We make service equipment for restaurants and sell it through dealers, who install it and look after it. Waiting staff spend much of each shift carrying plates, so we need a meal delivery robot that drives itself between kitchen and tables.

1. Volume: 1,000 a year.
2. It takes three orders a trip, each on its own open tray that carries 10 kg, with a clear area at least 380 mm across. Plates of 310 mm must come off to either side, and dishes 150 mm tall must fit anywhere.
3. Tray surfaces lie between 300 and 1,000 mm above the floor.
4. It is at most 600 x 600 mm on the floor and 1,400 mm high, and turns on the spot in a 700 mm aisle.
5. It weighs at most 60 kg without dishes.
6. Fully laden, it does 1 m/s on the level, climbs 5 degree ramps, also wet ones, and crosses 8 mm door sills. It holds on a ramp with power off, and staff can still push it away.
7. It runs 10 hours on a charge and recharges within 9 at our dealers' 24 V, 5 A dock. The dock's sprung pins stand 106 and 136 mm above the floor and reach 15 mm in from behind.
8. It must notice table edges, feet and steps down. Touching a foot or chair leg ahead must stop it with no more than 20 N.
9. An emergency stop, within reach from every side, cuts the drive without software and survives a 250 N slap.
10. It has a touch screen of at least 250 mm diagonal, speaks, and knows when a plate is taken.
11. Empty, a 30 N push at the screen lifts no wheel.
12. It works indoors, to IP20. A glass spilled on a tray must not reach the electronics.
13. Dealers change the battery without lifting the robot, and a drive wheel with hand tools.

We have sheet metal, machining, welding, coating and assembly in house. Suppliers cover plastics and rubber moulding, thermoforming, castings, extrusions, tube bending, springs, die cutting, printing and circuit boards.

The designer's answer:

**What the loads come to**

At the 60 kg limit plus 30 kg of food, a 5 degree ramp pulls with 90 x 9.81 x sin 5° = 77 N. The robot itself comes out at 48.5 kg, so its own figure is 67 N. A 10 kg order can sit at a tray's far rim, so the trays' supports are sized for that and not only for a centred load. The head must take a 250 N slap.

**A round base, because it must turn**

A square base at the 600 mm limit has a diagonal of 849 mm and cannot turn in a 700 mm aisle. I make the base round, 498 mm across, with the drive axle through its centre. The bumper's nose reaches furthest, 286 mm ahead of the axle, so the robot sweeps a circle of about 587 mm.

**One column in front, so plates come off sideways**

Four corner posts on the trays' 226 mm radius would stand 226 x √2 = 320 mm apart, centre to centre. With posts 20 mm thick that leaves 300 mm, and a 310 mm plate doesn't pass. A single front column leaves both sides and the rear open, and gives the screen a place. The price is that the two upper trays are cantilevers.

The column's spine is two 20 x 40 mm aluminium extrusions. Each upper tray lies on a 4 mm S355 plate with two welded ribs, 40 mm deep at the root. 100 N at the far rim, 438 mm from the spine, makes 44 N m. The two ribs have 2 x 4 x 40²/6 = 2,133 mm³, so they see about 21 MPa. Just behind the ribs' ends the middle of the plate, 108 mm wide, is on its own: 100 x 206 = 20,600 N mm on 108 x 4²/6 = 288 mm³ is about 70 MPa, against a yield of 355. The lowest tray rests on the lid, over four pillars.

The trays are 240 mm apart. The cover under each bracket hangs down 52 mm at the column, which still leaves 177 mm over the mat there.

**Six wheels, four of them on rockers**

Two central drive wheels and four castors give a wide stance. On a rigid frame, though, front castors standing on an 8 mm sill would hold the tyres nearly 5 mm off the floor. Sprung drive wheels lose too: their springs press the tyres down no harder at 78 kg than at 48, so the grip doesn't grow with the load. I put each drive wheel and a rear castor on a rocker. Its pivot is 92 mm behind the axle, and it swings 4.5 degrees each way, about 7 mm at the tyre. The load then sets the grip. The frame still stands on four points, though, two pivots and two front castors. On a twisted floor, or with one castor on a sill, one point goes light, and a tyre can lose about half of its load. How much twist it bears has to be worked out, and the front castors may need a rocker too.

The wheels are bought 172 mm hub motors rated at 7 N m. The ramp at the mass limit takes 77 x 0.086 / 2 = 3.3 N m each, before rolling drag. At 133 rpm they do 1.2 m/s. Their spring-applied brakes of 5 N m hold 2 x 5 / 0.086 = 116 N against 77 at the mass limit. A button at the rear frees them while it is held.

The arms are milled from 6061 aluminium. The clevises are sawn from an extruded channel, and two dowels aim each one.

**Seeing legs, edges and feet**

A lidar on the head would scan above the table tops and miss chair legs. I put it in an open slot between base and drum, some 230 mm up, where it looks all round. Four posts and a cable duct cross its view and hide about 33 degrees in all. Two depth cameras cover what one plane misses: one looks through the base's front, the other down from under the neck.

The front and sides of the base are a sliding bumper with 10 mm of stroke. Its two springs of 0.4 N/mm are fitted 10 mm short, so it gives way at about 8 N and ends at 2 x 0.4 x 20 = 16 N. Springs of 0.6 N/mm would end at 24 N, over the 20 N allowed. At rest it holds two switches in. A bump or a broken lead opens the circuit. At 0.8 m/s², a robot creeping at 0.1 m/s stops in 0.1² / 1.6 = 6 mm plus its reaction, inside the stroke.

Column and neck stand 6 and 27 mm ahead of the bumper's shell, so a wall or a post would meet them first. A foam nose bonded to the shell therefore reaches 276 + 10 = 286 mm ahead of the axle, and leads the neck by the full stroke. Its top is only 85 mm up, so the camera behind it looks over it at the floor.

**A stop that needs no processor**

The stop button has two closed contacts. Each works its own relay in the drives' supply, so either one cuts it. The button stands on the top cover between two bosses, and these are screwed to a fork of the 5 mm steel head bracket. A slap therefore goes into steel.

**One pack, low in the base**

The bought 24 V, 35 Ah pack holds 840 Wh. Nine tenths of that at 72 W lasts 10.5 hours, before the ballast called for below. It lies low between the wheels and slides out at the rear. The dock's pins meet two nickel-plated brass bars, sunk in a bay of the rear panel.

**Mouldings outside, flat steel inside**

At 1,000 a year, moulds suit the shells. Screw wells, drip rims and snug openings come out of the mould, where thermoformed shells would need trimming and bonded bosses each time. Large shells are 3 mm ABS and smaller ones 2.5 mm. Trays, bezel, head back and rear panel are PC-ABS. All need draft, and openings in their sides are shaped so that the mould halves shut on leaning faces. Only the skirt and the neck need a slide, each for a camera window.

Chassis, deck, bridge and brackets are laser-cut steel, bent where needed, which takes no tooling of their own. The posts are turned. The mats are moulded silicone, and the bumper's nose is moulded polyurethane foam.

Computers, lidar, cameras, display, speakers, lights, castors and fasteners are bought.

**Wiring through a slot and up a spine**

The harness crosses the slot in a 40 mm duct beside the left rear post, so their two shadows lie together. It then climbs in the 50 mm gap between the uprights. The motor leads leave through the hollow axles and have slack for the rockers. Raised rims, 4.5 mm high, stand round the drum's large openings and the lidar's hole in the skirt to hold back spills.

**Building and servicing it**

The chassis comes first, with castors, rockers, bridge and power board, then posts and skirt. The deck is built separately with its spine and electronics, and bolted on. The drum is lowered over the spine. Head, column, trays and bumper follow, then the battery, and the rear panel closes the base.

Four panel screws and two strap screws free the battery. With the robot on blocks, two screws free a drive wheel downward, once the bumper is off its three guide screws and the wheel's lead is unplugged from the power board behind it.

**Check against the brief**

The model that follows doesn't yet have the ballast, the longer bumper stroke and the other changes that I call for below, and they hold up its release.

- Trays: met. A 422 mm circle is clear, height is 177 mm at the worst place, and surfaces lie 380 to 860 mm up.
- Size and turning: met, at 498 x 536 x 1,248 mm. A longer stroke brings the bumper's nose further forward, and must still leave room to turn in the aisle.
- Mass: 48.5 kg without ballast. With it the robot may come to the full 60 kg, so it must be weighed again.
- Speed: met, 1.2 m/s, except with 10 kg at the rear rim of every tray: there it is missed, since the front castors lift on the level too until the ballast is in.
- Ramp: missed with 10 kg at the rear rim of every tray, since the front castors lift until the ballast is in. Torque and brakes are met. To push it away, staff must hold in a button 162 mm above the floor; whether one person can do both is to be tested, and if not, the button must move up. Wet grip is estimated at 90 N against 67 N, before the ballast called for below, which lowers the first and can raise the second to 77 N; to be tested.
- Sill: to be tested, also askew. It needs a run at 0.3 m/s; at a creep I expect only 5 mm.
- Run time: 10.5 hours by calculation, but ballast can use up the half hour to spare. At 60 kg the 20 W for traction may grow to 20 x 60 / 48.5 = 24.7 W, and 756 Wh / 76.7 W is 9.9 hours, a miss. A larger pack or a lower draw has to be worked out, then tested at the final weight.
- Charging: the contacts match the dock. 35 Ah at 5 A is 7 hours, and the slower end of the charge is to be tested.
- Bumper force: missed above 0.1 m/s. It switches at about 9 N, and from 0.1 m/s the robot stands still 7 to 8 mm into the stroke, where the springs push with 2 x 0.4 x 18 = 14 N. From higher speeds the bumper runs onto its stop, and the force is greater. For higher speeds a longer stroke and harder braking have to be worked out, which may spill drinks, and the speed held to what they can absorb wherever a foot or chair leg may be ahead: the 600 mm limit leaves 74 mm of stroke at most, and the aisle less, since a nose 276 + 74 = 350 mm ahead of the axle would sweep its whole 700 mm. From 1 m/s even 74 mm would take 1² / 0.148 = 6.8 m/s², more than the tyres can grip.
- Emergency stop: reach and circuit are met. The bracket is estimated at 280 MPa under the slap, against a yield of 355, to be tested.
- Screen: met, 280 mm. Speech: met, with two speakers. Plate sensing: to be tested.
- Push at the screen: about 40 kg stands on the rocker pivots and front castors, with its centre some 22 mm ahead of the axle. That gives 40 x 9.81 x 0.114 = 45 N m backward, or 36 N at the screen's top edge. Sideways it may be less, depending on how the castors stand, so this is to be tested.
- Spills, IP20, and sight of edges, feet and steps: to be tested.
- Service: met.

Besides the grip on twisted floors there are four weak spots, and all stay open. What hangs over the bumper's nose, such as a table's edge, can still reach column and neck first, so there only the cameras keep the distance: column and neck need a contact strip, unless the buyer, still to be asked, agrees to go without. Above 0.1 m/s the bumper reports a bump but cannot absorb it. The lidar has its blind sectors; what they hide as the robot turns must be worked out, and covered by another sensor if the cameras miss it. And 10 kg at the rear rim of the top tray uses up 10 x 9.81 x 0.158 = 15.5 N m of the backward stability. The same on all three trays takes 46.5 N m, 1.5 more than there is, and the front castors lift. With the frame's weight an estimated 0.33 m above the pivots and the food 0.62 m, a 5 degree ramp takes (40 x 0.33 + 30 x 0.62) x 9.81 x sin 5° = 27 N m more, and a start there at 0.8 m/s² another 25. So the chassis needs ballast low in front, within the 11.5 kg left under the mass limit. All 11.5 kg, 200 mm ahead of the axle, give 11.5 x 9.81 x 0.292 = 33 N m, which leaves only 33 - 27 - 1.5 = 4.5 for that start. The controller therefore starts uphill at no more than 0.1 m/s², which takes 25 x 0.1 / 0.8 = 3.1 N m. Where the ballast goes has still to be worked out: in steel it fills 11.5 / 7.85 = 1.5 litres, and castors, cables and a depth camera crowd the front. The start is then to be tested with the rear rims laden. The ballast costs some wet grip.

design.py (build123d, millimetres) builds the pieces and their assembly, and ends with product, the parts list, where each made piece names the folder of its shop programs. Its other words: bodies: what moves as one, the first standing still; joins: how the copies of a body hold; joints: a tree, each at 0 in the pose drawn; holds_by: the pair that keeps a setting, or hand, or load; stops: copies that meet at the end of a range; followers: pushed along until they touch; rolls: how it runs on the floor; springs: their two ends; cables: drawn only; order: each copy with the way it comes from, and how far; show: about six seconds of the product at work; along: threaded on before the wire is fixed; carries: the load of its use; yearly: how many are made in a year; spec: the ratings, loads, sizes and flows of such a product; drives: what moves each axis; tools: tool points with their payload. Part 1 of 4:

FILE: design.py
"""LJ-09 meal delivery robot: a round two-wheel base, one front column, three trays and a touch screen. It drives toward -y."""

import math
from collections import namedtuple
from functools import cache

from build123d import *


Castor = namedtuple("Castor", "wheel width trail height plate holes screw")

# Stock and walls
WALL, THIN_WALL = 3, 2.5  # large and small mouldings
COVE, THIN_COVE, ROOT = WALL / 2, THIN_WALL / 2, 0.8  # their inside corners: between walls, and at the foot of wells and rims
GATE_W, GATE_T, GATE_RELIEF, GATE_LAND = 12, 1.4, 0.8, 0.8  # the bumper's flat gate, and the pocket in the band that takes its stub
LIGHT_SHEET, SHEET, PLATE, HEAD_PLATE, HEAVY_PLATE, THICK_PLATE = 2, 3, 4, 5, 6, 8  # steel, bent at an inside radius of one thickness
PCB = 1.6
CLEAR = {2: 2.4, 3: 3.4, 4: 4.5, 5: 5.5, 6: 6.6, 8: 9}  # clearance holes by thread
PITCH = {2: 0.4, 3: 0.5, 4: 0.7, 5: 0.8, 6: 1, 8: 1.25, 16: 1}
PILOT = {2.2: 1.7, 2.9: 2.3, 3.5: 2.8, 4.2: 3.3}  # cored holes for thread-forming screws
CLINCH_HOLE = 5.4  # for M4 self-clinching nuts
PANEL_HOLE = 16.2  # for 16 mm panel buttons and sockets, M16 x 1

# Skirt. The tables go round from the front in steps of 10 degrees; the last value holds to the back.
BAND_Z, SKIRT_Z, SKIRT_TOP = 28, 41, 212
SKIRT_R, SKIRT_LEAN = 249, 0.055
SKIRT_CREASE = (152, 151, 150, 151, 157, 173, 184, 190, 194, 196, 197)
SKIRT_CROWN = (210, 211, 214, 218, 223, 226, 227, 227, 226)
WINDOW_W, WINDOW_H, WINDOW_Z = 86, 16, 172
POST_D, POST_X, POST_Y = 22, 166, 149
SEAM_DROP, SEAM = 2.5, 1.5  # the joint between skirt and bumper runs just under the crease
SKIRT_SCREW_X, SKIRT_SCREW_Y = 88, 78
DUCT_D, DUCT_WALL, DUCT_X, DUCT_Y, DUCT_Z, DUCT_L = 40, 2, 165, 95, 206, 60  # just ahead of a rear post
DRIP_RIM, DRIP_WALL = 4.5, 2  # keeps spills out of the openings in skirt and drum

# Bumper: the skirt's front and sides slide back on three guide screws, against two springs
BUMPER_STROKE, BAND_END = 10, 78
SCARF_X, SCARF_GAP, SCARF_Y, SCARF_RAKE = 230, 1, 91, 12  # its ends slide outside the skirt along a scarf, so no gap opens or shuts
BAND_LIP, WEB_R, WEB_SIDE, WEB_LUG = 8, 226, 207, 40
GUIDE_D, GUIDE_L, GUIDE_X, GUIDE_NOSE_Y, GUIDE_PLAY = 8, 40, 218, -205, 0.2
RETURN_D, RETURN_WIRE, RETURN_COILS, RETURN_FREE, RETURN_FITTED, RETURN_Z = 9, 0.8, 19, 42, 32, 59  # 19 working coils make 0.4 N/mm
ANCHOR_W, ANCHOR_FOOT, ANCHOR_SCREW_Y = 16, 38, (15, 29)
SWITCH_X, SWITCH_T, SWITCH_HOLES, LEVER_HINGE, LEVER_L, LEVER_FREE, LEVER_HELD = 215, 6.4, 9.5, (-8.6, 7.6), 16, 12.5, 2
SWITCH_PLATE_W, SWITCH_SET, SET_SCREW_Y, KEY_HOLE = 16, 2, (-52, -67), 8  # each switch is set by up to 2 mm either way, with a key through the band
RAMP_X, RAMP_L, RAMP_H, RAMP_ROOT = 220.5, 6, 6.5, 2.4  # a rib on each side tower works the lever, and leads it in as the bumper is lifted on
BUMPER_WIRE_X, BUMPER_WIRE_Y = 178, -112
BUMPER_NOSE = ((70, -286), (150, -240))  # front and side corners of the foam nose, which leads the neck by the stroke
BUMPER_NOSE_Z, BUMPER_NOSE_H, BUMPER_NOSE_CORNER, BUMPER_NOSE_EDGE = 45, 40, 30, 5

# Drum and lid
DRUM_Z, DRUM_TOP, DRUM_R, DRUM_LEAN = 254, 352, 243, 0.026
DRUM_CREASE = (260, 260, 264, 284, 305, 318, 322, 322, 323, 325, 328, 330)
DRUM_CROWN = (216, 216, 216, 217, 220, 224, 226)
DRUM_SEAM_Y, LID_R = -200, 213
SERVICE_R, SPOKE_W, SPINE_PLAY = 193, 36, 1  # windows under the lid, and the way for the spine
INSERT_HOLE, INSERT_L = 5.6, 8  # M4 heat-set inserts
PILLAR_FLATS, PILLAR_XY = 12, 125
GLOW_R, GLOW_H, GLOW_SCREW_XY = 155, 9, 100  # diffuser of the slot light

# Trays
TRAY_R, TRAY_Y, TRAY_Z, TRAY_PITCH = 226, 24, 369, 240
TRAY_FLOOR, TRAY_RIM, TRAY_LOW_RIM, MAT = 9, 20, 15, 1.5
TRAY_GAP = (52, 64)  # wiping gap in the rim, degrees from the front
TRAY_SILL_R, TRAY_GAP_CORNER, TRAY_EDGE = 214, 3, 1  # the gap goes down under the mat's edge; the rim is rounded
TRAY_COVE = 1  # above and below the floor, where it meets the rim; more would make a lump there
MAT_RIB_H, MAT_RIB_W, MAT_RIB_PITCH, MAT_BORDER = 0.6, 4, 10, 6
TRAY_SCREWS, TRAY_HOLE = ((-30, -150), (30, -150), (-125, -10), (125, -10)), 4.8  # ISO 273 coarse, for the shrinkage of tray and lid
COVER_R, COVER_DEPTH, COVER_FLOOR = 212, 8.5, 2
COVER_LIP_R = 204.5  # the dish ends in a blunt lip, not in a feather edge
BLISTER = ((0, 156, 280), (20, 104, 195), (35, 79, 120), (47, 65, 62), (52, 52, 34))  # depth, half width, reach from the column
COVER_SCREWS = ((-150, 0), (150, 0), (0, 135), (0, -70))
SENSOR_UP, SENSOR_W, SENSOR_H, SENSOR_PANE, SENSOR_SCREW_X, SENSOR_STAND = 60, 22, 10, 1.5, 18, 3.5  # plate sensor over each tray

# Column
COLUMN_HALF, COLUMN_Z, COLUMN_TOP = 122, 252, 1018
COLUMN_R, COLUMN_TOP_R, COLUMN_CURL_Z, COLUMN_LIP = 255, 231, 925, 6
COLUMN_FOOT_CORNER, COLUMN_HEAD_CORNER = 105, 80
COLUMN_BACK_Y, COLUMN_SPLIT_Y, COLUMN_BACK_HALF = -180, -219, 88
COLUMN_SCREW_X, COLUMN_SCREW_Z = 74, (410, 730, 915)
LIGHT_X, LIGHT_Z, LIGHT_L, LIGHT_CORNER = 99, 647, 427, 21
LIGHT_FOOT_X, LIGHT_FOOT_H, LIGHT_FOOT_ROOT = 116, 5.5, 1.5  # each diffuser's outer edge stands on the rim of the column's back
NOTCH_Z = 927

# Head, in its own frame: x across, y up the screen, z out of the screen
HEAD_Y, HEAD_Z, HEAD_LEAN = -175, 1140, 32
HEAD_A, HEAD_B, HEAD_FULL, HEAD_SPLIT, HEAD_DEPTH = 147, 111, 4.7, 14, 30
BEZEL, FASCIA, LEDGE, DISPLAY_T = 7, 1.5, 4.1, 4
PICTURE_W, PICTURE_H, PICTURE_Y = 236, 150, 3
DISPLAY_PAD, DISPLAY_PAD_FREE, DISPLAY_PAD_L, DISPLAY_PAD_W = 2.5, 4, 140, 10  # squeezed and free thickness of the foam behind each side edge of the display
DISPLAY_RIB_PITCH, DISPLAY_RIB_ROOT = 6, 1.5  # a pair of ribs in the head's back presses on each pad
HEAD_SCREW_X, HEAD_SCREW_Y = 130, 45
HEAD_MOUNTS = ((-34, -85), (34, -85), (-34, 62), (34, 62))
HEAD_PORT_W, HEAD_PORT_H, HEAD_PORT_Y = 50, 26, -50
HEAD_SPRUE_Y, HEAD_SPRUE_ROOM = 15, 10  # the stub of the sprue on the head's back stands in a hole of the bracket
ANDROID_W, ANDROID_H, ANDROID_Y, ANDROID_Z = 100, 72, 11, -21
NECK_HALF, NECK_FACE, NECK_BACK, NECK_TOP, NECK_CHIN = 58, -15, -52, -108, -221
NECK_PANEL_W, NECK_PANEL_END, NECK_CAMERA_Y = 54, -178, -153
NECK_SEAM_W, NECK_SEAM_END, NECK_SEAM_CORNER = 98, -212, 14
NECK_SCREWS = ((-34, -130), (34, -130))
CHIN_W, CHIN_H, CHIN_Z, CHIN_PANE, CHIN_LEDGE = 92, 20, -32, 1, 3  # window under the nose
CHIN_CAMERA_Y, CHIN_HALF, CHIN_SCREW_X, CHIN_SCREW_Z = -187.5, 28, 16, 926  # the depth camera behind it
HOOD_SCREWS = ((0, -92), (0, -8))
HOOD = ((1000, -197.6, 56.5, 58.5, 6), (1130, -116.4, 56.5, 58.5, 6), (1182, -32, 72, 92, 20), (1214, -21, 77, 96, 22))  # z, back y, half widths back and front, corner
TOP_Z, TOP_FRONT_Y = 1229, -101
DISH_X, DISH_Y, DISH_D, DISH_DEPTH = -52, -68, 56, 5
STOP_X, STOP_Y, STOP_TRAVEL, STOP_RING_D, STOP_RING_W = 52, -56, 4, 50, 5
TOP_SCREW_Y, TOP_FLANGE_Z, MIC_Y = (-84, -38), 1209, -61
STOP_BOSS_AT, FORK_W, FORK_ROOT = 18, 14, 3  # a boss ahead of the stop button and one behind it stand on a fork of the head bracket
LENS_D, LENS_L, CAMERA_SCREWS = 17, 11, ((-12, -12), (12, 12))

# Chassis and running gear
CHASSIS_Z, CHASSIS_R, CHASSIS_HALF, EDGE_BREAK = 81, 242, 226, 0.3
BAY_IN, BAY_FRONT, BAY_REAR, WHEEL_PLAY, WHEEL_SWING = 76, -54, 68, 4, 10
DECK_Z, DECK_R = 257, 236
POST_NECK, POST_NECK_TOP, POST_FLATS, POST_FLATS_Z, POST_FLATS_L = 16, 172, 14, 20, 12
POST_HOLE, PILLAR_HOLE, SPIGOT_L, SPIGOT_PLAY = 12, 8, 3.5, 0.1
WHEEL_D, WHEEL_W, TRACK = 172, 46, 360
AXLE_D, AXLE_FLATS, AXLE_BORE, BRAKE_D, BRAKE_L = 17, 14, 9, 80, 16
FRONT_CASTOR_XY, REAR_CASTOR_XY, CASTOR_PLATE = (100, -152), (100, 176), 2.5  # as far out as they can swivel inside bumper and skirt
FRONT_CASTOR, REAR_CASTOR = Castor(65, 24, 18, CHASSIS_Z, 60, 48, 6), Castor(50, 18, 16, 64, 50, 40, 5)
# Each arm is a rocker with a drive wheel in front and a rear castor behind, so all six wheels bear on any floor and no spring lifts the frame.
# Its pivot lies low, so that tyre forces change the tyre's load little.
ARM_X, ARM_W, PIVOT_Y, PIVOT_Z, ROCK = 126, 24, 92, 40, 4.5
ARM_BOSS, ARM_TOP, ARM_SHOULDER, CAP_SCREW_AT, NOSE_Y, NOSE_R = 12, 20, 33, 19, -66, 7
TAIL_Y, TAIL_SCREW_Y, TAIL_H = (113, 144), (122, 137), 20
PIVOT_D, PIVOT_L, BUSH_D = 10, 40, 12
CLEVIS_L, CLEVIS_H, CLEVIS_BASE, CLEVIS_LEG, CLEVIS_GAP, CLEVIS_SCREW_Y = 32, 53, 14, 6.5, 26.6, 9.5
DOWEL_D, DOWEL_L, DOWEL_X, DOWEL_FIT = 5, 14, 10, 0.02  # tight in the clevis, sliding in the chassis
DOWEL_SLOT_W, DOWEL_SLOT_L = DOWEL_D + 2 * DOWEL_FIT, 6  # the outer dowel of each pair stands in a slot, and only aims the clevis
PAD_D, PAD_TIP, PAD_H = 16, 13.4, 4
BRIDGE_TOP, BRIDGE_HALF, BRIDGE_WING, BRIDGE_WING_Y, BRIDGE_Y, BRIDGE_TOE = 197, 102, 148, 60, 111, 138
BRIDGE_SCREW_X, BRIDGE_SCREW_Y = (56, ARM_X), 128  # front and rear
BATTERY_W, BATTERY_L, BATTERY_H, BATTERY_Y, BATTERY_PLAY = 141, 186, 106, 83, 1
BATTERY_SOCKET_X, BATTERY_SOCKET_Z = -40, 176
CHEEK_H, CHEEK_L, CHEEK_FOOT, CHEEK_SCREW_X, CHEEK_SCREW_Y = 42, 34, 18, 53, -28
STRAP_W, STRAP_Z, STRAP_HALF = 26, 133, 58
FOAM, FOAM_FREE, FOAM_L, FOAM_W = 5, 7, 100, 24  # squeezed and free thickness
LIDAR_Y, LIDAR_D, LIDAR_H, LIDAR_SCREW, MOUNT_H = -62, 76, 41, 20, 6
LIDAR_PLATE, LIDAR_PLATE_SCREW, LIDAR_PLAY = 78, 33, 2  # it hangs under the bridge, and comes out through the chassis
DEPTH_CAMERA_Y, DEPTH_CAMERA_Z, DEPTH_SCREW_X = -194, 174, 22.5  # close behind the pane, with the slot's edges outside its view
ANGLE_HALF, ANGLE_SCREW_X, ANGLE_SCREW_Y = 35, 22, -170
PANEL_HALF, PANEL_TOP, PANEL_SEAT, PANEL_SCREW_X, PANEL_SCREW_Z = 100, 193.5, 208, 84, (106, 176)
HORN_W, PANEL_TOE, PANEL_FOOT_Y, PANEL_WELL = 24, 160, (169, 189), 30
BAY_Y, BAY_Z, BAY_W, BAY_H = 234, 136, 104, 84
CONTACT_L, CONTACT_H, CONTACT_Z, CONTACT_SCREW_X, TERMINAL_X = 84, 16, (106, 136), 33, -12
BUTTON_X, BUTTON_Z = 38, 162

# Spine and electronics
UPRIGHT_X, UPRIGHT_W, UPRIGHT_D, UPRIGHT_BACK, UPRIGHT_TOP = 35, 20, 40, -188, 960
UPRIGHT_SIDE, UPRIGHT_END, CORE_Y, CORE_BOSS = 2, 4, 14, 9  # walls, and the screw ports in the end walls
BOLT_PITCH, FOOT_BOLT_Z, BRACKET_BOLT_DROP, HEAD_BOLT_Z = 20, 315, 26, 938
LUG_IN, LUG_OUT, LUG_H, RIB_X, RIB_ROOT = 23, 54, 40, 47.5, 22
FOOT_END, FOOT_SCREW_X, FOOT_SCREW_Y = 135, 30, (-165, -40, 115)
SPEAKER_X, SPEAKER_W, SPEAKER_HOLES = 190, 78, 63
COMPUTER_W, COMPUTER_L, COMPUTER_H, COMPUTER_X, COMPUTER_FLANGE, COMPUTER_FLANGE_T, COMPUTER_SCREW_X = 80, 110, 30, -108, 12, 2.5, 30
POWER_W, POWER_H, POWER_Z = 196, 104, 150
POWER_HOLES = [(x, y) for x in (-88, 0, 88) for y in (-47, 33)]
CONTROL_W, CONTROL_H, CONTROL_X = 70, 100, 108
SENSOR_BOARD_W, SENSOR_BOARD_H = 44, 34
BOARD_EDGE, BOARD_CORNER, STANDOFF = 4.5, 3, 8
GROMMET_D, GROMMET_X, GROMMET_Y, RING_R = 9.5, 62, -56, 102
SPIDER_R, SPIDER_FRONT, FLANGE_END = 165, -43, 16
RIB_END, RIB_TIP, TAB_Y, TAB_L = 14, 6.5, (-165, -30), 20
# Sockets on the boards, from each board's centre
POWER_PLUGS = {"battery": (-78, -30), "battery data": (-74, -46), "contacts": (-89, 0), "charge socket": (-89, 17), "power button": (-78, 45), "release button": (-64, 46), "bumper": (-58, -46),
               "left motor": (72, -19), "right motor": (72, -37), "stop button": (91, 10), "control": (-14, 46), "computer": (45, 46), "head": (81, 47)}
CONTROL_PLUGS = {"power": (0, 42), "tray 1": (-16, -42), "tray 2": (0, -42), "tray 3": (16, -42), "slot light": (-28, -24), "right light": (-28, -8), "left light": (-28, 8)}
SENSOR_PLUG = (0, -12)

# Worked out from the sizes above
CHASSIS_TOP, DECK_TOP, AXLE_Z = CHASSIS_Z + HEAVY_PLATE, DECK_Z + PLATE, WHEEL_D / 2
UPRIGHT_FRONT = UPRIGHT_BACK - UPRIGHT_D
TRAY_LEVELS = [TRAY_Z + k * TRAY_PITCH for k in range(3)]
TRAY_FRONT, TRAY_ROOT = COLUMN_BACK_Y + 1 - TRAY_Y, UPRIGHT_BACK - TRAY_Y
BOLT_LEVELS = [FOOT_BOLT_Z, *(z - BRACKET_BOLT_DROP for z in TRAY_LEVELS[1:]), HEAD_BOLT_Z]
ARM_SOLE, TAIL_TOP, PAD_Z = 0.2 - AXLE_FLATS / 2, REAR_CASTOR.height - AXLE_Z, CHASSIS_Z - PAD_H
TILT, CLEVIS_W = math.radians(ROCK), CLEVIS_GAP + 2 * CLEVIS_LEG
NOSE_RISE = (PAD_Z - NOSE_R - PIVOT_Z - (PIVOT_Y - NOSE_Y) * math.sin(TILT)) / math.cos(TILT)  # over the pivot; nose and tail plate each meet a pad at their end of the range
NOSE_PAD_Y = PIVOT_Y - (PIVOT_Y - NOSE_Y) * math.cos(TILT) + NOSE_RISE * math.sin(TILT)
TAIL_PAD_Y = PIVOT_Y + (PAD_Z - PIVOT_Z - (REAR_CASTOR.height + HEAVY_PLATE - PIVOT_Z) / math.cos(TILT)) / math.tan(TILT) - PAD_TIP / 2
LIDAR_SEAT = BRIDGE_TOP - SHEET
BATTERY_FRONT, BATTERY_BACK = BATTERY_Y - BATTERY_L / 2, BATTERY_Y + BATTERY_L / 2
TOWER_W, TOWER_L = GUIDE_D + 2 * (GUIDE_PLAY + THIN_WALL), GUIDE_D + BUMPER_STROKE + 1 + 2 * THIN_WALL
TOWER_BACK, TOWER_Z, TOWER_TOP = GUIDE_D / 2 + THIN_WALL, CHASSIS_Z - GUIDE_L + GUIDE_PLAY, CHASSIS_Z - GUIDE_PLAY
ANCHOR_Y = TOWER_BACK + 0.2 + RETURN_FITTED
SWITCH_Y = TOWER_BACK - TOWER_L - RAMP_L + 0.1 - LEVER_HINGE[1] - LEVER_L * math.sin(math.radians(LEVER_HELD))
HOOD_TOP, HOOD_RIM = HOOD[-1][0], -HEAD_DEPTH - 0.2
DISPLAY_BACK = -LEDGE - 0.1 - DISPLAY_T
STOP_SCREWS = [(STOP_X, STOP_Y - STOP_BOSS_AT), (STOP_X, STOP_Y + STOP_BOSS_AT)]
TOP_SCREWS = [(0, y) for y in TOP_SCREW_Y] + STOP_SCREWS
SIDES = (-1, 1)
FOOTED = (Align.CENTER, Align.CENTER, Align.MIN)
HUNG = (Align.CENTER, Align.CENTER, Align.MAX)
DOWN, BACK, FRONT = Rot(180, 0, 0), Rot(-90, 0, 0), Rot(90, 0, 0)  # where a feature's or a part's own z points
HEAD = Pos(0, HEAD_Y, HEAD_Z) * Rot(90 - HEAD_LEAN, 0, 0)


def corners(x, y, about=(0, 0)):
    return [(about[0] + i * x, about[1] + j * y) for i in SIDES for j in SIDES]


def pair(x, y):
    return [(s * x, y) for s in SIDES]


def board_holes(width, height):
    return corners(width / 2 - BOARD_EDGE, height / 2 - BOARD_EDGE)


def across(y):
    """The upright plane at y, with x to the right and z up; its normal points forward."""
    return Plane.XZ.offset(-y)


# ---------------------------------------------------------------- Features of mouldings

@cache
def boss(d, height, pilot=0, depth=0):
    """A drafted boss that stands on z = 0, d across at its tip, with a cored hole."""
    with BuildPart() as part:
        Cone(d / 2 + 0.012 * height, d / 2, height, align=FOOTED)
        if pilot:
            with Locations((0, 0, height)):
                Cone(pilot / 2 - 0.009 * depth, pilot / 2, depth, align=HUNG, mode=Mode.SUBTRACT)
    return part.part


@cache
def sink(d, depth, hole=0, floor=THIN_WALL, root=ROOT):
    """The room in a screw well that goes in from z = 0 toward +z, and the hole through its floor."""
    with BuildPart() as part:
        Cone(d / 2 + 0.012 * depth, d / 2, depth - floor, align=FOOTED)
        if root:
            fillet(part.edges().group_by(Axis.Z)[-1], root)
        if hole:
            Cylinder(hole / 2, depth + 1, align=FOOTED)
    return part.part


@cache
def rib(length, height, root=1.8):
    """A drafted rib along x that stands on z = 0."""
    with BuildPart() as part:
        with BuildSketch():
            Rectangle(length, root)
        extrude(amount=height, taper=0.75)
    return part.part


def new_edges_at(builder, axis, level):
    """The seams that the last feature left on one flat face."""
    return builder.edges(Select.NEW).filter_by_position(axis, level - 0.01, level + 0.01)


def coved(room, radius):
    """The room in a shell, with the corner round its ceiling rounded."""
    with BuildPart() as part:
        add(room)
        fillet(part.faces().sort_by(Axis.Z)[-1].edges(), radius)
    return part.part


def closed_curve(points):
    return Wire([Edge.make_spline(points, periodic=True, parameters=list(range(len(points) + 1)))])


def skinned(*bands):
    """A solid with flat ends, from bands of closed curves; each band is one smooth face, and bands meet in creases."""
    faces = [face for band in bands for face in Shell.make_loft(band).faces()]
    solid = Solid(Shell([Face(bands[0][0]), *faces, Face(bands[-1][-1])]))
    return solid.fix()


def round_table(values):
    """A table's value at each 10 degrees all round, from the back: (angle from the front, value)."""
    return [(math.radians(180 + 10 * step), values[min(abs(step - 18), len(values) - 1)]) for step in range(36)]


def round_shell(bottom, top, radius, lean, creases, crowns, bulge, inset):
    """A leaning wall up to a crease that rises and falls, a crowned shoulder and a flat top. Inset, it runs past the open bottom."""
    rings = []
    for (turn, crease), (_, crown) in zip(round_table(creases), round_table(crowns)):
        knee, edge = Vector(radius - lean * (crease - bottom), crease), Vector(crown, top)
        along = (edge - knee).normalized()
        out, wall_out, up = Vector(along.Y, -along.X), Vector(1, lean), Vector(0, 1)
        middle = (knee + edge) / 2 + out * bulge * (edge - knee).length
        drop = 2 * bool(inset)
        profile = [Vector(radius + lean * drop - inset, bottom - drop), knee - (wall_out + out) * inset / (1 + wall_out.dot(out)),
                   middle - out * inset, edge - (up + out) * inset / (1 + out.Y)]
        rings.append([(p.X * math.sin(turn), -p.X * math.cos(turn), p.Y) for p in profile])
    foot, knee, middle, edge = (closed_curve(list(ring)) for ring in zip(*rings))
    return skinned([foot, knee], [knee, middle, edge])


# ---------------------------------------------------------------- Base shells

@cache
def skirt_body(inset=0):
    return round_shell(SKIRT_Z, SKIRT_TOP, SKIRT_R, SKIRT_LEAN, SKIRT_CREASE, SKIRT_CROWN, 0.045, inset)


@cache
def window_prism(grow=0):
    with BuildPart() as prism:
        with BuildSketch(across(-200)):
            with Locations((0, WINDOW_Z)):
                SlotOverall(WINDOW_W + 2 * grow, WINDOW_H + 2 * grow)
        extrude(amount=90)
    return prism.part


@cache
def panel_gate(play=0.6):
    """The opening for the rear panel, open at the skirt's rim."""
    with BuildPart() as gate:
        with BuildSketch(across(400)):
            with Locations((0, PANEL_TOP + play)):
                Trapezoid(2 * (PANEL_HALF + play + PANEL_TOP * math.tan(math.radians(1))), PANEL_TOP, 89, align=(Align.CENTER, Align.MAX))
        extrude(amount=200)
    return gate.part


@cache
def under_crease(drop):
    """The room under the skirt's crease."""
    def ring(radius, z=None):
        return closed_curve([(radius * math.sin(turn), -radius * math.cos(turn), z or crease - drop) for turn, crease in round_table(SKIRT_CREASE)])

    outer, inner = ring(SKIRT_R + 10), ring(SKIRT_R - 20)
    return skinned([ring(SKIRT_R + 10, BAND_Z), outer], [outer, inner], [inner, ring(SKIRT_R - 30, min(SKIRT_CREASE) - 10)])


def scarf_end(back=0):
    """The raked plane that blunts the tips of the scarf; its normal points forward."""
    return Plane((0, SCARF_Y + back, SKIRT_Z), z_dir=(0, -1, -math.tan(math.radians(SCARF_RAKE))))


@cache
def between_scarfs(gap=0):
    """The room behind the axle between the drafted faces of the two scarfs."""
    with BuildPart() as room:
        with BuildSketch(across(0)):
            with Locations((0, SKIRT_TOP)):
                Trapezoid(2 * (SCARF_X + gap + (SKIRT_TOP - SKIRT_Z) * math.tan(math.radians(0.6))), SKIRT_TOP, 89.4, rotation=180, align=(Align.CENTER, Align.MIN))
        extrude(amount=-2 * SKIRT_R)
    return room.part


@cache
def bumper_room():
    with BuildPart() as room:
        add(under_crease(SEAM_DROP + SEAM))
        split(bisect_by=scarf_end())
        add(between_scarfs(SCARF_GAP), mode=Mode.SUBTRACT)
    return room.part


@cache
def bumper_gate():
    """What the skirt leaves open for the bumper."""
    with BuildPart() as tips:
        add(between_scarfs())
        split(bisect_by=scarf_end(), keep=Keep.BOTTOM)
    with BuildPart() as gate:
        add(under_crease(SEAM_DROP))
        split(bisect_by=scarf_end(10))
        add(tips.part, mode=Mode.SUBTRACT)
    return gate.part


def drip_rim(opening):
    """A drafted rim that stands on z = 0 round an opening."""
    with BuildSketch() as outside:
        offset(opening, DRIP_WALL)
    with BuildPart() as rim:
        extrude(outside.sketch, DRIP_RIM, taper=1)
        extrude(opening, DRIP_RIM, taper=-1, mode=Mode.SUBTRACT)
    return rim.part


def rim_feet(shell, top):
    """The edges along which drip rims stand on a shell's top."""
    face = shell.faces().filter_by_position(Axis.Z, top - 0.01, top + 0.01).sort_by(SortBy.AREA)[-1]
    return [edge for wire in face.inner_wires() if wire.length > math.pi * LIDAR_D for edge in wire.edges()]


@cache
def sprue_seat(inset=0):
    """A hollow mound on z = 0, on which the sprue is cut off level with the drip rims"""
    with BuildPart() as seat:
        with Locations((0, 0, -inset)):
            Cone(16 - inset / 2, 10 - inset / 2, DRIP_RIM, align=FOOTED)
    return seat.part


@cache
def make_skirt():
    well = SKIRT_TOP - BRIDGE_TOP
    with BuildPart() as collars:  # a low collar round each post
        with Locations(*[(x, y, SKIRT_TOP - 0.5) for x, y in corners(POST_X, POST_Y)]):
            Cone(POST_D / 2 + 5.5, POST_D / 2 + 5, 40, align=HUNG)
        add(skirt_body(-1.2), mode=Mode.INTERSECT)
    lidar = holes((LIDAR_D + 4, [(0, LIDAR_Y)]))
    with BuildPart() as skirt:
        add(skirt_body())
        add(collars.part)
        add(coved(skirt_body(WALL), COVE), mode=Mode.SUBTRACT)
        add(bumper_gate(), mode=Mode.SUBTRACT)
        with Locations(*[Pos(x, y, SKIRT_TOP) * DOWN for x, y in corners(SKIRT_SCREW_X, SKIRT_SCREW_Y)]):
            add(boss(15, well))
            fillet(new_edges_at(skirt, Axis.Z, SKIRT_TOP - WALL), ROOT)
            add(sink(10.5, well, CLEAR[4]), mode=Mode.SUBTRACT)
        with Locations(Pos(DUCT_X, DUCT_Y, SKIRT_TOP) * DOWN):  # socket of the cable duct
            add(boss(DUCT_D + 5, SKIRT_TOP - DUCT_Z + THIN_WALL))
            fillet(new_edges_at(skirt, Axis.Z, SKIRT_TOP - WALL), ROOT)
            add(sink(DUCT_D + 0.1, SKIRT_TOP - DUCT_Z + THIN_WALL, DUCT_D - 2 * DUCT_WALL, root=0), mode=Mode.SUBTRACT)
        with BuildSketch(Plane.XY.offset(SKIRT_TOP + 1)):
            with Locations(*corners(POST_X, POST_Y)):
                Circle(POST_D / 2 + 1)
            add(lidar)
        extrude(amount=-60, mode=Mode.SUBTRACT)
        with Locations((0, 0, SKIRT_TOP)):
            add([drip_rim(lidar), sprue_seat()])
            add(sprue_seat(WALL), mode=Mode.SUBTRACT)
        fillet(rim_feet(skirt, SKIRT_TOP), ROOT)
        add(window_prism(0.2), mode=Mode.SUBTRACT)
        add(panel_gate(), mode=Mode.SUBTRACT)
    return skirt.part


@cache
def make_base_window():
    with BuildPart() as flange:
        add(window_prism(4))
        add(skirt_body(WALL + 0.1), mode=Mode.INTERSECT)
    with BuildPart() as window:
        add(window_prism())
        add(skirt_body(1), mode=Mode.INTERSECT)
        add(flange.part)
        add(skirt_body(WALL + 1.6), mode=Mode.SUBTRACT)
    return window.part


@cache
def make_bumper():
    with BuildPart() as bumper:
        add(skirt_body())
        add(skirt_body(WALL), mode=Mode.SUBTRACT)
        add(bumper_room(), mode=Mode.INTERSECT)
    return bumper.part


GUIDES = [*pair(GUIDE_X, 0), (0, GUIDE_NOSE_Y)]
TOWERS = [*GUIDES[:2], (0, GUIDE_NOSE_Y + 0.5)]  # at rest only the side towers bear on their screws
FRONT_CASTORS, REAR_CASTORS = pair(*FRONT_CASTOR_XY), pair(*REAR_CASTOR_XY)
SET_SCREWS = [at for y in SET_SCREW_Y for at in pair(SWITCH_X, y)]
WEB_TOP, BAND_GRIP = SKIRT_Z + BAND_LIP, SKIRT_R - WALL - 0.1


@cache
def tower_body(inset=0):
    """A drafted tower about its guide screw; inset by its wall, it is the slot."""
    with BuildPart() as tower:
        with BuildSketch(Plane.XY.offset(TOWER_TOP)):
            with Locations((0, TOWER_BACK - inset)):
                RectangleRounded(TOWER_W - 2 * inset, TOWER_L - 2 * inset, 1.5, align=(Align.CENTER, Align.MAX))
        extrude(amount=TOWER_TOP - (TOWER_Z if inset else WEB_TOP), dir=(0, 0, -1), taper=-0.55)
    return tower.part


@cache
def lever_ramp():
    """A rib that stands on z = 0 about a tower's front face, with its top cut back as a lead-in."""
    height = TOWER_TOP - WEB_TOP
    with BuildPart() as ramp:
        with Locations(Rot(0, 0, 90)):
            add(rib(2 * RAMP_L, height - 0.3, RAMP_ROOT))
        split(bisect_by=Plane((0, 0, height), z_dir=(0, RAMP_H, -RAMP_L)))
    return ramp.part


@cache
def gate_relief():
    """The pocket in the band's shoulder under the bumper's gate, behind a land that hides it."""
    with BuildPart() as relief:
        with Locations((0, GATE_LAND - SKIRT_R, SKIRT_Z)):
            Box(GATE_W + 2, WALL - GATE_LAND, GATE_RELIEF, align=(Align.CENTER, Align.MIN, Align.MAX))
    return relief.part


@cache
def make_band():
    """The bumper's frame. Its lip is bonded into the shell; its web carries three slotted towers, the switches' ramps and the cradles of two springs"""
    top, under, lip = BAND_GRIP - BAND_LIP * SKIRT_LEAN, WEB_TOP - WALL, BAND_GRIP - WALL
    with BuildPart() as web:
        with BuildSketch(Plane.XY.offset(under)) as plan:
            Circle(WEB_R)
            Rectangle(2 * WEB_SIDE, 2 * SKIRT_R, mode=Mode.INTERSECT)
            with Locations((0, GUIDE_NOSE_Y + TOWER_BACK + 5)):
                Rectangle(WEB_LUG, SKIRT_R, align=(Align.CENTER, Align.MAX), mode=Mode.SUBTRACT)
            with Locations(*[(x, y - BUMPER_STROKE) for x, y in FRONT_CASTORS]):  # room for the front castors to swivel
                Circle(FRONT_CASTOR.trail + FRONT_CASTOR.wheel / 2)
            fillet(plan.vertices(), 5)
            add(holes((KEY_HOLE, SET_SCREWS)))
        extrude(amount=WALL)
    with BuildPart() as band:
        with BuildSketch(Plane.XZ) as section:
            Polygon((SKIRT_R - WALL + 0.4, BAND_Z), (SKIRT_R - 0.2, BAND_Z), (SKIRT_R, SKIRT_Z), (BAND_GRIP, SKIRT_Z), (top, WEB_TOP), (0, WEB_TOP), (0, under),
                    (lip - 0.3, under), (lip, SKIRT_Z - WALL), (SKIRT_R - WALL + 0.2, SKIRT_Z - WALL), align=None)
            fillet(section.vertices().group_by(Axis.Y)[0].sort_by(Axis.X)[-1], 2)
        revolve()
        add(web.part, mode=Mode.SUBTRACT)
        split(bisect_by=across(BAND_END))
        add(gate_relief(), mode=Mode.SUBTRACT)
        with Locations(*[(x, y, 0) for x, y in TOWERS]):
            add(tower_body())
        with Locations(*[(x, y, WEB_TOP) for x, y in pair(RAMP_X, TOWER_BACK - TOWER_L)]):
            add(lever_ramp())
        with BuildSketch(Plane.XY.offset(under)):  # the towers go on down to the heads of the guide screws
            with Locations(*[(x, y + TOWER_BACK + 0.4) for x, y in TOWERS]):
                RectangleRounded(TOWER_W + 0.8, TOWER_L + 0.8, 2, align=(Align.CENTER, Align.MAX))
        extrude(amount=under - TOWER_Z, dir=(0, 0, -1), taper=1)
        with Locations(*[(x, y, 0) for x, y in TOWERS]):
            add(tower_body(THIN_WALL), mode=Mode.SUBTRACT)
        with Locations(*[Pos(x + s * (RETURN_D / 2 + 1.2), TOWER_BACK + 3, WEB_TOP) * Rot(0, 0, 90) for x, _ in GUIDES[:2] for s in SIDES]):
            add(rib(8, RETURN_Z + 3 - WEB_TOP, 1.6))
        with Locations(*[Pos(x, TOWER_BACK + 3, WEB_TOP) * Rot(0, 0, 90) for x, _ in GUIDES[:2]]):
            add(rib(8, RETURN_Z - RETURN_D / 2 - 0.2 - WEB_TOP, 1.6))
    return band.part


@cache
def make_bumper_nose():
    """Moulded foam, bonded to the bumper's face; it lies low, out of the depth camera's view."""
    (x, front), (side, shoulder) = BUMPER_NOSE
    with BuildPart() as nose:
        with BuildSketch(Plane.XY.offset(BUMPER_NOSE_Z)) as plan:
            Polygon((-x, front), (x, front), (side, shoulder), (side, -180), (-side, -180), (-side, shoulder), align=None)
            fillet(plan.vertices().sort_by(Axis.Y)[:4], BUMPER_NOSE_CORNER)
        extrude(amount=BUMPER_NOSE_H, taper=1)
        levels = nose.edges().group_by(Axis.Z)
        fillet([*levels[0], *levels[-1]], BUMPER_NOSE_EDGE)
        add(skirt_body(-0.1), mode=Mode.SUBTRACT)
    return nose.part


PANEL_SCREWS = [(s * PANEL_SCREW_X, z) for s in SIDES for z in PANEL_SCREW_Z]


@cache
def panel_cone(inset=0):
    foot, height = SKIRT_R + SKIRT_LEAN * SKIRT_Z - inset, DRUM_Z
    with BuildPart() as cone:
        Cone(foot, foot - SKIRT_LEAN * height, height, align=FOOTED)
    return cone.part


@cache
def panel_body(inset=0):
    """The skirt's wall with a flat bay sunk into it, in which contacts and buttons lie below the outline."""
    with BuildPart() as body:
        add(panel_cone(inset))
        with BuildSketch(across(BAY_Y - inset)):
            with Locations((0, BAY_Z)):
                RectangleRounded(BAY_W + 2 * inset, BAY_H + 2 * inset, 6 + inset)
        extrude(amount=-30, taper=-3, mode=Mode.SUBTRACT)
        floor = body.faces().filter_by(Axis.Y).sort_by(SortBy.AREA)[-1]
        fillet(body.edges(Select.NEW) if inset else floor.edges(), ROOT)
    return body.part


@cache
def make_rear_panel():
    """A hatch flush with the skirt; the battery slides out through it"""
    mouths = [Pos(x, PANEL_SEAT + PANEL_WELL, z) * FRONT for x, z in PANEL_SCREWS]
    with BuildPart() as wells:
        with Locations(*mouths):
            add(boss(13.5, PANEL_WELL))
        add(panel_cone(0.5), mode=Mode.INTERSECT)
    with BuildPart() as panel:
        add(panel_body())
        add(panel_body(THIN_WALL), mode=Mode.SUBTRACT)
        add(panel_gate(0), mode=Mode.INTERSECT)
        split(bisect_by=Plane.XY.offset(SKIRT_Z + 0.5))
        add(wells.part)
        fillet(panel.edges(Select.NEW), ROOT)
        with Locations(*mouths):
            add(sink(9.5, PANEL_WELL, CLEAR[4]), mode=Mode.SUBTRACT)
        with BuildSketch(across(BAY_Y)):
            with Locations(*[(s * BUTTON_X, BUTTON_Z) for s in (-1, 0, 1)]):
                Circle(PANEL_HOLE / 2)
            with Locations(*[(s * CONTACT_SCREW_X, z) for s in SIDES for z in CONTACT_Z]):
                Circle(CLEAR[3] / 2)
            with Locations(*[(0, z) for z in CONTACT_Z]):  # the ring terminals lie on the bare brass
                SlotOverall(36, 9)
        extrude(amount=THIN_WALL, mode=Mode.SUBTRACT)
    return panel.part


@cache
def drum_body(inset=0):
    return round_shell(DRUM_Z, DRUM_TOP, DRUM_R, DRUM_LEAN, DRUM_CREASE, DRUM_CROWN, 0.02, inset)


@cache
def spine_way():
    """It runs out through the drum's shoulder, behind the column, and leaves a square sill there."""
    with BuildSketch() as way:
        with Locations((0, UPRIGHT_BACK + SPINE_PLAY)):
            RectangleRounded(2 * (UPRIGHT_X + SPINE_PLAY + 2) + UPRIGHT_W, COLUMN_R + UPRIGHT_BACK, 2, align=(Align.CENTER, Align.MAX))
    return way.sketch


@cache
def spine_shaft():
    with BuildPart() as shaft:
        extrude(Pos(0, 0, DRUM_TOP) * spine_way(), DRUM_TOP - DRUM_Z - 10, dir=(0, 0, -1), taper=0.55)
    return shaft.part


@cache
def make_drum():
    with BuildPart() as seam:  # the joint of the front segment is a groove
        with Locations((0, DRUM_SEAM_Y, DRUM_Z - 1)):
            Box(2 * DRUM_R, 1, DRUM_TOP - DRUM_Z + 1, align=FOOTED)
        add(drum_body(0.7), mode=Mode.SUBTRACT)
    with BuildSketch() as windows:  # for service, at the sides and the rear between four spokes
        Circle(SERVICE_R)
        Rectangle(2 * LID_R, SPOKE_W, rotation=45, mode=Mode.SUBTRACT)
        Rectangle(2 * LID_R, SPOKE_W, rotation=-45, mode=Mode.SUBTRACT)
        Polygon((0, 0), (-LID_R, -LID_R), (LID_R, -LID_R), align=None, mode=Mode.SUBTRACT)
        fillet(windows.vertices(), 12)
    with BuildPart() as spine_rim:
        add(drip_rim(spine_way()))
        split(bisect_by=Plane((0, DRUM_SEAM_Y - 8, 0), z_dir=(0, 1, -0.2)))
    with BuildPart() as drum:
        add(drum_body())
        add(coved(drum_body(WALL), COVE), mode=Mode.SUBTRACT)
        with BuildSketch(Plane.XY.offset(DRUM_TOP)):
            add(windows.sketch)
            add(holes((CLEAR[5], corners(PILLAR_XY, PILLAR_XY))))
        extrude(amount=-WALL - 1, mode=Mode.SUBTRACT)
        add(spine_shaft(), mode=Mode.SUBTRACT)
        with Locations((0, 0, DRUM_TOP)):
            add([spine_rim.part, sprue_seat(), *[drip_rim(window) for window in windows.faces()]])
            add(sprue_seat(WALL), mode=Mode.SUBTRACT)
        fillet(rim_feet(drum, DRUM_TOP), ROOT)
        add(seam.part, mode=Mode.SUBTRACT)
    return drum.part


@cache
def lid_body(inset=0):
    drop = bool(inset)
    with BuildPart() as body:
        with BuildSketch(Plane.XY.offset(DRUM_TOP - drop)) as plan:
            Circle(LID_R - inset)
            with Locations((0, COLUMN_BACK_Y + 1 + inset)):  # bay for the column
                Trapezoid(2 * (COLUMN_BACK_HALF + 1 + inset / 2) + 100 / math.tan(math.radians(54)), 50, 54, align=(Align.CENTER, Align.MAX), mode=Mode.SUBTRACT)
        extrude(amount=TRAY_Z - DRUM_TOP + drop - inset, taper=2)
        fillet(body.edges().group_by(Axis.Z)[-1], 4 - inset)
    return body.part


@cache
def make_lid():
    height = TRAY_Z - DRUM_TOP
    with BuildPart() as lid:
        add(lid_body())
        add(lid_body(WALL), mode=Mode.SUBTRACT)
        for turn in (0, 90):
            with Locations(*[Rot(0, 0, turn) * Pos(0, y, TRAY_Z - WALL) * DOWN for y in (-95, -30, 30, 95)]):
                add(rib(330, 9))
        with Locations(*[Pos(x, y, TRAY_Z) * DOWN for x, y in corners(PILLAR_XY, PILLAR_XY)]):
            add(boss(16.5, height))
            fillet(new_edges_at(lid, Axis.Z, TRAY_Z - WALL), ROOT)
            add(sink(12, height, CLEAR[5]), mode=Mode.SUBTRACT)
        with Locations(*[Pos(x, y + TRAY_Y, TRAY_Z) * DOWN for x, y in TRAY_SCREWS]):  # bosses for the heat-set inserts
            add(boss(2 * INSERT_HOLE + 1, INSERT_L + 3))
            Cylinder(INSERT_HOLE / 2, INSERT_L + 3, align=FOOTED, mode=Mode.SUBTRACT)
    return lid.part


@cache
def glow_body(inset=0):
    with BuildPart() as body:
        with Locations((0, 0, bool(inset))):
            Cone(GLOW_R - 3 - inset, GLOW_R - inset, GLOW_H - inset + bool(inset), align=HUNG)
        fillet(body.edges().group_by(Axis.Z)[0], 4 - inset)
    return body.part


@cache
def make_slot_diffuser():
    with BuildPart() as dish:
        add(glow_body())
        add(glow_body(THIN_WALL), mode=Mode.SUBTRACT)
        with Locations(*[(x, y, THIN_WALL - GLOW_H) for x, y in corners(GLOW_SCREW_XY, GLOW_SCREW_XY)]):
            add(boss(6.5, GLOW_H - THIN_WALL, PILOT[2.9], GLOW_H - THIN_WALL))
    return dish.part


# ---------------------------------------------------------------- Trays, about their own centre and underside

@cache
def tray_plan(radius, front):
    with BuildSketch() as plan:
        with Locations(Rot(0, 0, -90)):
            Circle(radius)
        with Locations((0, front)):
            Rectangle(2 * radius, radius, align=(Align.CENTER, Align.MAX), mode=Mode.SUBTRACT)
        fillet(plan.vertices().group_by(Axis.Y)[0], 20)
    return plan.sketch


def wedge(start, end, z, radius=0):
    """The drafted sector between two angles from the front and outside a radius, on both sides, from z up."""
    with BuildPart() as sector:
        with BuildSketch(Plane.XY.offset(z)):
            with BuildLine():
                Polyline((0, 0), *[(400 * math.sin(math.radians(a)), -400 * math.cos(math.radians(a))) for a in (start, end)], close=True)
            make_face()
            if radius:
                Circle(radius, mode=Mode.SUBTRACT)
        extrude(amount=TRAY_RIM, taper=-3)
        mirror(about=Plane.YZ)
    return sector.part


@cache
def tray_hollow(wall):
    """The room under the floor, which steps down round the wiping gaps."""
    spread = math.degrees(wall / TRAY_R)
    with BuildPart() as hollow:
        extrude(tray_plan(TRAY_R - wall, TRAY_FRONT + wall), TRAY_FLOOR - wall, taper=1)
        fillet(hollow.edges().group_by(Axis.Z)[-1], TRAY_COVE)
        add(wedge(TRAY_GAP[0] - spread, TRAY_GAP[1] + spread, WALL - wall, TRAY_SILL_R - wall), mode=Mode.SUBTRACT)
    return hollow.part


@cache
def make_tray():
    inside, under = tray_plan(TRAY_R - WALL - 0.4, TRAY_FRONT + WALL + 0.4), TRAY_FLOOR - WALL
    wells = [Pos(x, y, TRAY_FLOOR) * DOWN for x, y in TRAY_SCREWS]
    with BuildPart() as ribs:
        with Locations(*[Rot(0, 0, turn) * Pos(130, 0, under) * DOWN for turn in range(15, 360, 30)]):
            add(rib(180, under))
        with BuildSketch(Plane.XZ):
            with Locations(*[(r, under) for r in (40, 105, 180)]):
                Trapezoid(1.8, under, 89.25, rotation=180, align=(Align.CENTER, Align.MIN))
        revolve()
        extrude(tray_plan(TRAY_R - 1.5, TRAY_FRONT + 1.5), under, mode=Mode.INTERSECT)
    with BuildPart() as dish:
        extrude(Pos(0, 0, TRAY_FLOOR) * inside, TRAY_RIM, taper=-1)
        fillet(dish.edges().group_by(Axis.Z)[0], TRAY_COVE)
    with BuildPart() as tray:
        extrude(tray_plan(TRAY_R, TRAY_FRONT), TRAY_RIM, taper=1)
        add(wedge(-1, TRAY_GAP[0] + 2, TRAY_LOW_RIM), mode=Mode.SUBTRACT)
        add(dish.part, mode=Mode.SUBTRACT)
        add(tray_hollow(WALL), mode=Mode.SUBTRACT)
        add(wedge(*TRAY_GAP, WALL, TRAY_SILL_R), mode=Mode.SUBTRACT)
        crown = tray.edges().filter_by_position(Axis.Z, TRAY_LOW_RIM - 0.1, TRAY_RIM + 0.1)
        fillet(crown.filter_by(lambda e: e.length < 2 * WALL), TRAY_GAP_CORNER)
        fillet(tray.edges().filter_by_position(Axis.Z, TRAY_LOW_RIM - 0.1, TRAY_RIM + 0.1).filter_by(lambda e: e.length > 2 * WALL), TRAY_EDGE)
        with Locations(*wells):
            add(boss(14, TRAY_FLOOR))
        fillet(new_edges_at(tray, Axis.Z, under), ROOT)
        add(ribs.part)
        with Locations(*wells):
            add(sink(9.5, TRAY_FLOOR, TRAY_HOLE), mode=Mode.SUBTRACT)
    return tray.part


@cache
def make_mat():
    """Ribbed from front to back; four hollow studs stop up the tray's screw wells and keep it in place."""
    edge = WALL + 1.5
    with BuildPart() as ribs:
        with BuildSketch(Plane.XZ):
            with Locations((0, MAT)), GridLocations(MAT_RIB_PITCH, 0, 2 * round((TRAY_R - edge - MAT_BORDER) / MAT_RIB_PITCH) - 1, 1):
                Trapezoid(MAT_RIB_W, MAT_RIB_H, 60, align=(Align.CENTER, Align.MIN))
        extrude(amount=TRAY_R, both=True)
        extrude(tray_plan(TRAY_R - edge - MAT_BORDER, TRAY_FRONT + edge + MAT_BORDER), MAT + 1, mode=Mode.INTERSECT)
    with BuildPart() as mat:
        extrude(tray_plan(TRAY_R - edge, TRAY_FRONT + edge), MAT)
        add(ribs.part)
        with Locations(*[Pos(x, y) * DOWN for x, y in TRAY_SCREWS]):
            add(boss(9.3, 3, 6.3, 3))
    return mat.part

@cache
def cover_body(inset=0):
    rise = bool(inset)
    with BuildPart() as blister:
        for k, (depth, half, reach) in enumerate(BLISTER):
            with BuildSketch(Plane.XY.offset(inset * (0.75 + k / 16) - depth if k else rise)):
                with Locations((0, TRAY_FRONT + 3)):
                    Ellipse(half - 0.7 * inset, reach - 0.7 * inset)
        loft()
        with Locations((0, 0, 3)):
            Cone(COVER_R - 3 - inset, COVER_R - inset, 60, align=HUNG, mode=Mode.INTERSECT)
    with BuildPart() as body:
        with Locations((0, 0, rise)):
            Cone(COVER_R - 22 - inset / 2, COVER_R - 6 - inset * 1.6, COVER_DEPTH + rise - inset, align=HUNG)
        if not inset:
            Cone(COVER_LIP_R - 0.5, COVER_LIP_R, COVER_DEPTH, align=HUNG, mode=Mode.INTERSECT)
        add(blister.part)
    return body.part


@cache
def cover_wells(wall):
    """The screw wells of the undercover: their room, or with a wall their outside."""
    depth = BLISTER[-1][0]
    with BuildPart() as wells:
        with Locations(*[(x, y, -PLATE - depth) for x, y in COVER_SCREWS]):
            add(boss(9.5 + 1.8 * wall, depth - THIN_WALL + wall) if wall else sink(9.5, depth, CLEAR[4], COVER_FLOOR))
        if wall:
            add(cover_body(0.5), mode=Mode.INTERSECT)
    return wells.part


@cache
def bracket_gate():
    """The opening in the undercover's front for the tray bracket."""
    with BuildPart() as gate:
        with BuildSketch(Plane.XY.offset(-BRACKET_BOLT_DROP - LUG_H / 2 - 1)):
            with Locations((0, TRAY_FRONT)):
                Rectangle(2 * LUG_OUT + 2, 14)
        extrude(amount=50, taper=-3.5)
    return gate.part


@cache
def make_undercover():
    with BuildPart() as cover:
        add(cover_body())
        add(cover_body(THIN_WALL), mode=Mode.SUBTRACT)
        split(bisect_by=across(TRAY_FRONT), keep=Keep.BOTTOM)
        add(bracket_gate(), mode=Mode.SUBTRACT)
        front_wall = cover.faces().filter_by(GeomType.CONE).filter_by(lambda f: f.normal_at().Y > 0.8 and abs(f.normal_at().Z) < 0.1)
        fillet(front_wall.edges().filter_by(GeomType.BSPLINE).sort_by(SortBy.LENGTH)[-2:], THIN_COVE)  # where the blister runs into it
        add(cover_wells(THIN_WALL))
        fillet(cover.edges(Select.NEW), ROOT)
        add(cover_wells(0), mode=Mode.SUBTRACT)
    return cover.part


# ---------------------------------------------------------------- Column

@cache
def column_round(inset=0):
    """The column's face, turned about the robot's axis; it curls back toward the neck."""
    r = COLUMN_R - inset
    with BuildPart() as body:
        with BuildSketch(Plane.XZ):
            with BuildLine():
                Polyline((0, COLUMN_TOP + 60), (0, COLUMN_Z - 60), (r, COLUMN_Z - 60), (r, COLUMN_CURL_Z))
                bend = ((COLUMN_TOP - COLUMN_CURL_Z) ** 2 + (COLUMN_R - COLUMN_TOP_R) ** 2) / (2 * (COLUMN_R - COLUMN_TOP_R)) - inset
                curl = CenterArc((r - bend, COLUMN_CURL_Z), bend, 0, 55)
                Line(curl @ 1, (0, COLUMN_TOP + 60))
            make_face()
        revolve()
    return body.part


@cache
def column_outline(inset=0):
    with BuildSketch() as outline:
        with Locations((0, COLUMN_Z + inset)):
            Rectangle(2 * (COLUMN_HALF - inset), COLUMN_TOP - COLUMN_Z - 2 * inset, align=(Align.CENTER, Align.MIN))
        fillet(outline.vertices().group_by(Axis.Y)[0], COLUMN_FOOT_CORNER - inset)
        fillet(outline.vertices().group_by(Axis.Y)[-1], COLUMN_HEAD_CORNER - inset)
    return outline.sketch


@cache
def column_body(inset=0, radius=3):
    """The edge round its face has that radius."""
    with BuildPart() as body:
        extrude(across(COLUMN_BACK_Y - 20 - inset) * column_outline(inset - 0.3), 60, taper=1)
        add(column_round(inset), mode=Mode.INTERSECT)
        face = body.faces().filter_by(lambda f: f.normal_at().Y < -0.5)
        fillet([edge for edge in face.edges() if sum(edge in f.edges() for f in face) == 1], radius)
    return body.part


@cache
def light_prism(grow=0, z=0):
    with BuildPart() as prism:
        with BuildSketch(across(COLUMN_BACK_Y)):
            with Locations((LIGHT_X - grow, z)):
                RectangleRounded(80, LIGHT_L + 2 * grow, LIGHT_CORNER + grow, align=(Align.MIN, Align.CENTER))
        extrude(amount=80)
    return prism.part


@cache
def neck_notch():
    with BuildPart() as notch:
        with BuildSketch(across(COLUMN_BACK_Y)):
            with Locations((0, NOTCH_Z)):
                RectangleRounded(2 * NECK_HALF + 2, 200, 2.5, align=(Align.CENTER, Align.MIN))
        extrude(amount=90)
    return notch.part


@cache
def make_column_front():
    with BuildPart() as apron:  # closes the gap to the drum's shoulder
        extrude(across(-COLUMN_R) * column_outline(14), -70, taper=0.5)
        extrude(across(-COLUMN_R) * column_outline(16.6), -70, taper=-0.5, mode=Mode.SUBTRACT)
        split(bisect_by=Plane.XY.offset(DRUM_TOP - 1), keep=Keep.BOTTOM)
        add(column_round(1.5), mode=Mode.INTERSECT)
        add(drum_body(-0.6), mode=Mode.SUBTRACT)
    with BuildPart() as bosses:
        with Locations(*[Pos(s * COLUMN_SCREW_X, COLUMN_SPLIT_Y - 30, z) * BACK for s in SIDES for z in COLUMN_SCREW_Z]):
            add(boss(7.5, 30, PILOT[3.5], 21.5))
        add(column_round(1.5), mode=Mode.INTERSECT)
    with BuildPart() as front:
        add(column_body())
        add(column_round(COLUMN_LIP), mode=Mode.SUBTRACT)
        add(column_body(WALL, COVE), mode=Mode.SUBTRACT)
        add(light_prism(0, LIGHT_Z), mode=Mode.SUBTRACT)
        add(light_prism(0, LIGHT_Z).mirror(Plane.YZ), mode=Mode.SUBTRACT)
        add(neck_notch(), mode=Mode.SUBTRACT)
        add(apron.part)
        fillet(front.edges(Select.NEW).filter_by(lambda e: e.length > 2 * WALL), ROOT)
        add(bosses.part)
        fillet(front.edges(Select.NEW), ROOT)
    return front.part


@cache
def make_edge_diffuser():
    """The right-hand light, about its own middle height; turned over it is the left one."""
    centre = Pos(0, 0, -LIGHT_Z)
    with BuildPart() as flange:  # taped behind the column's face, with a web for the light strip
        with Locations((LIGHT_X - 3, -230, 0)):
            Box(12, 40, LIGHT_L - 2 * LIGHT_CORNER)
        add(centre * column_round(WALL + 0.1), mode=Mode.INTERSECT)
        add(centre * column_round(WALL + 1.8), mode=Mode.SUBTRACT)
        with Locations(Pos(LIGHT_X - 5, -232.4, 0) * Rot(0, 90, 0) * BACK):
            add(rib(LIGHT_L - 2 * LIGHT_CORNER - 4, 13, 2))
    with BuildPart() as diffuser:
        add(light_prism(-0.3))
        split(bisect_by=Plane((COLUMN_HALF - 2, -217, 0), z_dir=(1, -0.02, 0)), keep=Keep.BOTTOM)
        add(centre * column_round(0.8), mode=Mode.INTERSECT)
        add(centre * column_round(WALL + 0.4), mode=Mode.SUBTRACT)
        add(flange.part)
        with Locations(Pos(LIGHT_FOOT_X, COLUMN_SPLIT_Y - LIGHT_FOOT_H, 0) * Rot(0, 90, 0) * BACK):  # its foot, by which the two shells trap it
            add(rib(LIGHT_L - 2 * LIGHT_CORNER, LIGHT_FOOT_H, LIGHT_FOOT_ROOT))
    return diffuser.part


@cache
def column_back_body(inset=0):
    """A shallow tub that spreads from the back wall to the inside of the column's lip."""
    bottom, past = DRUM_TOP - 20, bool(inset)
    rows = ((COLUMN_BACK_Y - inset, COLUMN_BACK_HALF - 0.5 * inset, COLUMN_TOP - 16 - inset, 56 - inset),
            (COLUMN_SPLIT_Y - past, COLUMN_HALF - 4.5 - 1.2 * inset + 0.75 * past, COLUMN_TOP - 6 - inset, COLUMN_HEAD_CORNER - 4 - inset))
    with BuildPart() as body:
        for y, half, top, corner in rows:
            with BuildSketch(across(y)) as row:
                with Locations((0, bottom)):
                    Rectangle(2 * half, top - bottom, align=(Align.CENTER, Align.MIN))
                fillet(row.vertices().group_by(Axis.Y)[-1], corner)
        loft(ruled=True)
        fillet(body.faces().sort_by(Axis.Y)[-1].edges().sort_by(Axis.Z)[1:], 8 - inset)
    return body.part


@cache
def neck_room():
    """What the neck takes out of the top of the column's back."""
    with BuildPart() as room:
        with Locations(HEAD * Pos(0, -100, NECK_BACK - 3.6)):
            Box(2 * NECK_HALF + 3, 100, 60, align=FOOTED)
    return room.part


@cache
def make_column_back():
    to_front, to_spine = COLUMN_BACK_Y - COLUMN_SPLIT_Y, COLUMN_BACK_Y - UPRIGHT_FRONT
    inner = COLUMN_BACK_Y - WALL
    with BuildPart() as back:
        add(column_back_body())
        add(column_back_body(WALL), mode=Mode.SUBTRACT)
        split(bisect_by=Plane.XY.offset(DRUM_TOP + 0.5))
        add(neck_room(), mode=Mode.SUBTRACT)
        with Locations(*[Pos(s * COLUMN_SCREW_X, COLUMN_BACK_Y, z) * FRONT for s in SIDES for z in COLUMN_SCREW_Z]):
            add(boss(12.5, to_front))
            fillet(new_edges_at(back, Axis.Y, inner), ROOT)
            add(sink(8.5, to_front, 3.9), mode=Mode.SUBTRACT)
        with Locations(*[Pos(0, COLUMN_BACK_Y, z) * FRONT for z in BOLT_LEVELS[1:]]):
            add(boss(14, to_spine))
            fillet(new_edges_at(back, Axis.Y, inner), ROOT)
            add(sink(9.5, to_spine, CLEAR[4]), mode=Mode.SUBTRACT)
        with Locations(*[Pos(s * SENSOR_SCREW_X, inner, z + SENSOR_UP) * FRONT for s in SIDES for z in TRAY_LEVELS]):
            add(boss(5, SENSOR_STAND))
            with Locations((0, 0, SENSOR_STAND)):
                Cylinder(PILOT[2.2] / 2, SENSOR_STAND + 2, align=HUNG, mode=Mode.SUBTRACT)
        with Locations(*[Pos(s * UPRIGHT_X, inner, z) * FRONT for s in SIDES for z in (DRUM_TOP + 20, 520, 760)]):  # pads on the uprights
            add(rib(UPRIGHT_W, inner - UPRIGHT_BACK))
        with BuildSketch(across(COLUMN_BACK_Y)):
            with Locations(*[(0, z + SENSOR_UP) for z in TRAY_LEVELS]):
                SlotOverall(SENSOR_W, SENSOR_H)
            with Locations(*[(s * (LUG_OUT + LUG_IN) / 2, z - BRACKET_BOLT_DROP) for s in SIDES for z in TRAY_LEVELS[1:]]):
                RectangleRounded(LUG_OUT - LUG_IN + 3, LUG_H + 3, 1.5)
        extrude(amount=WALL, mode=Mode.SUBTRACT)
    return back.part


@cache
def make_sensor_window():
    with BuildPart() as window:
        with BuildSketch():
            RectangleRounded(SENSOR_W + 6, SENSOR_H + 6, 2)
        extrude(amount=SENSOR_PANE)
    return window.part
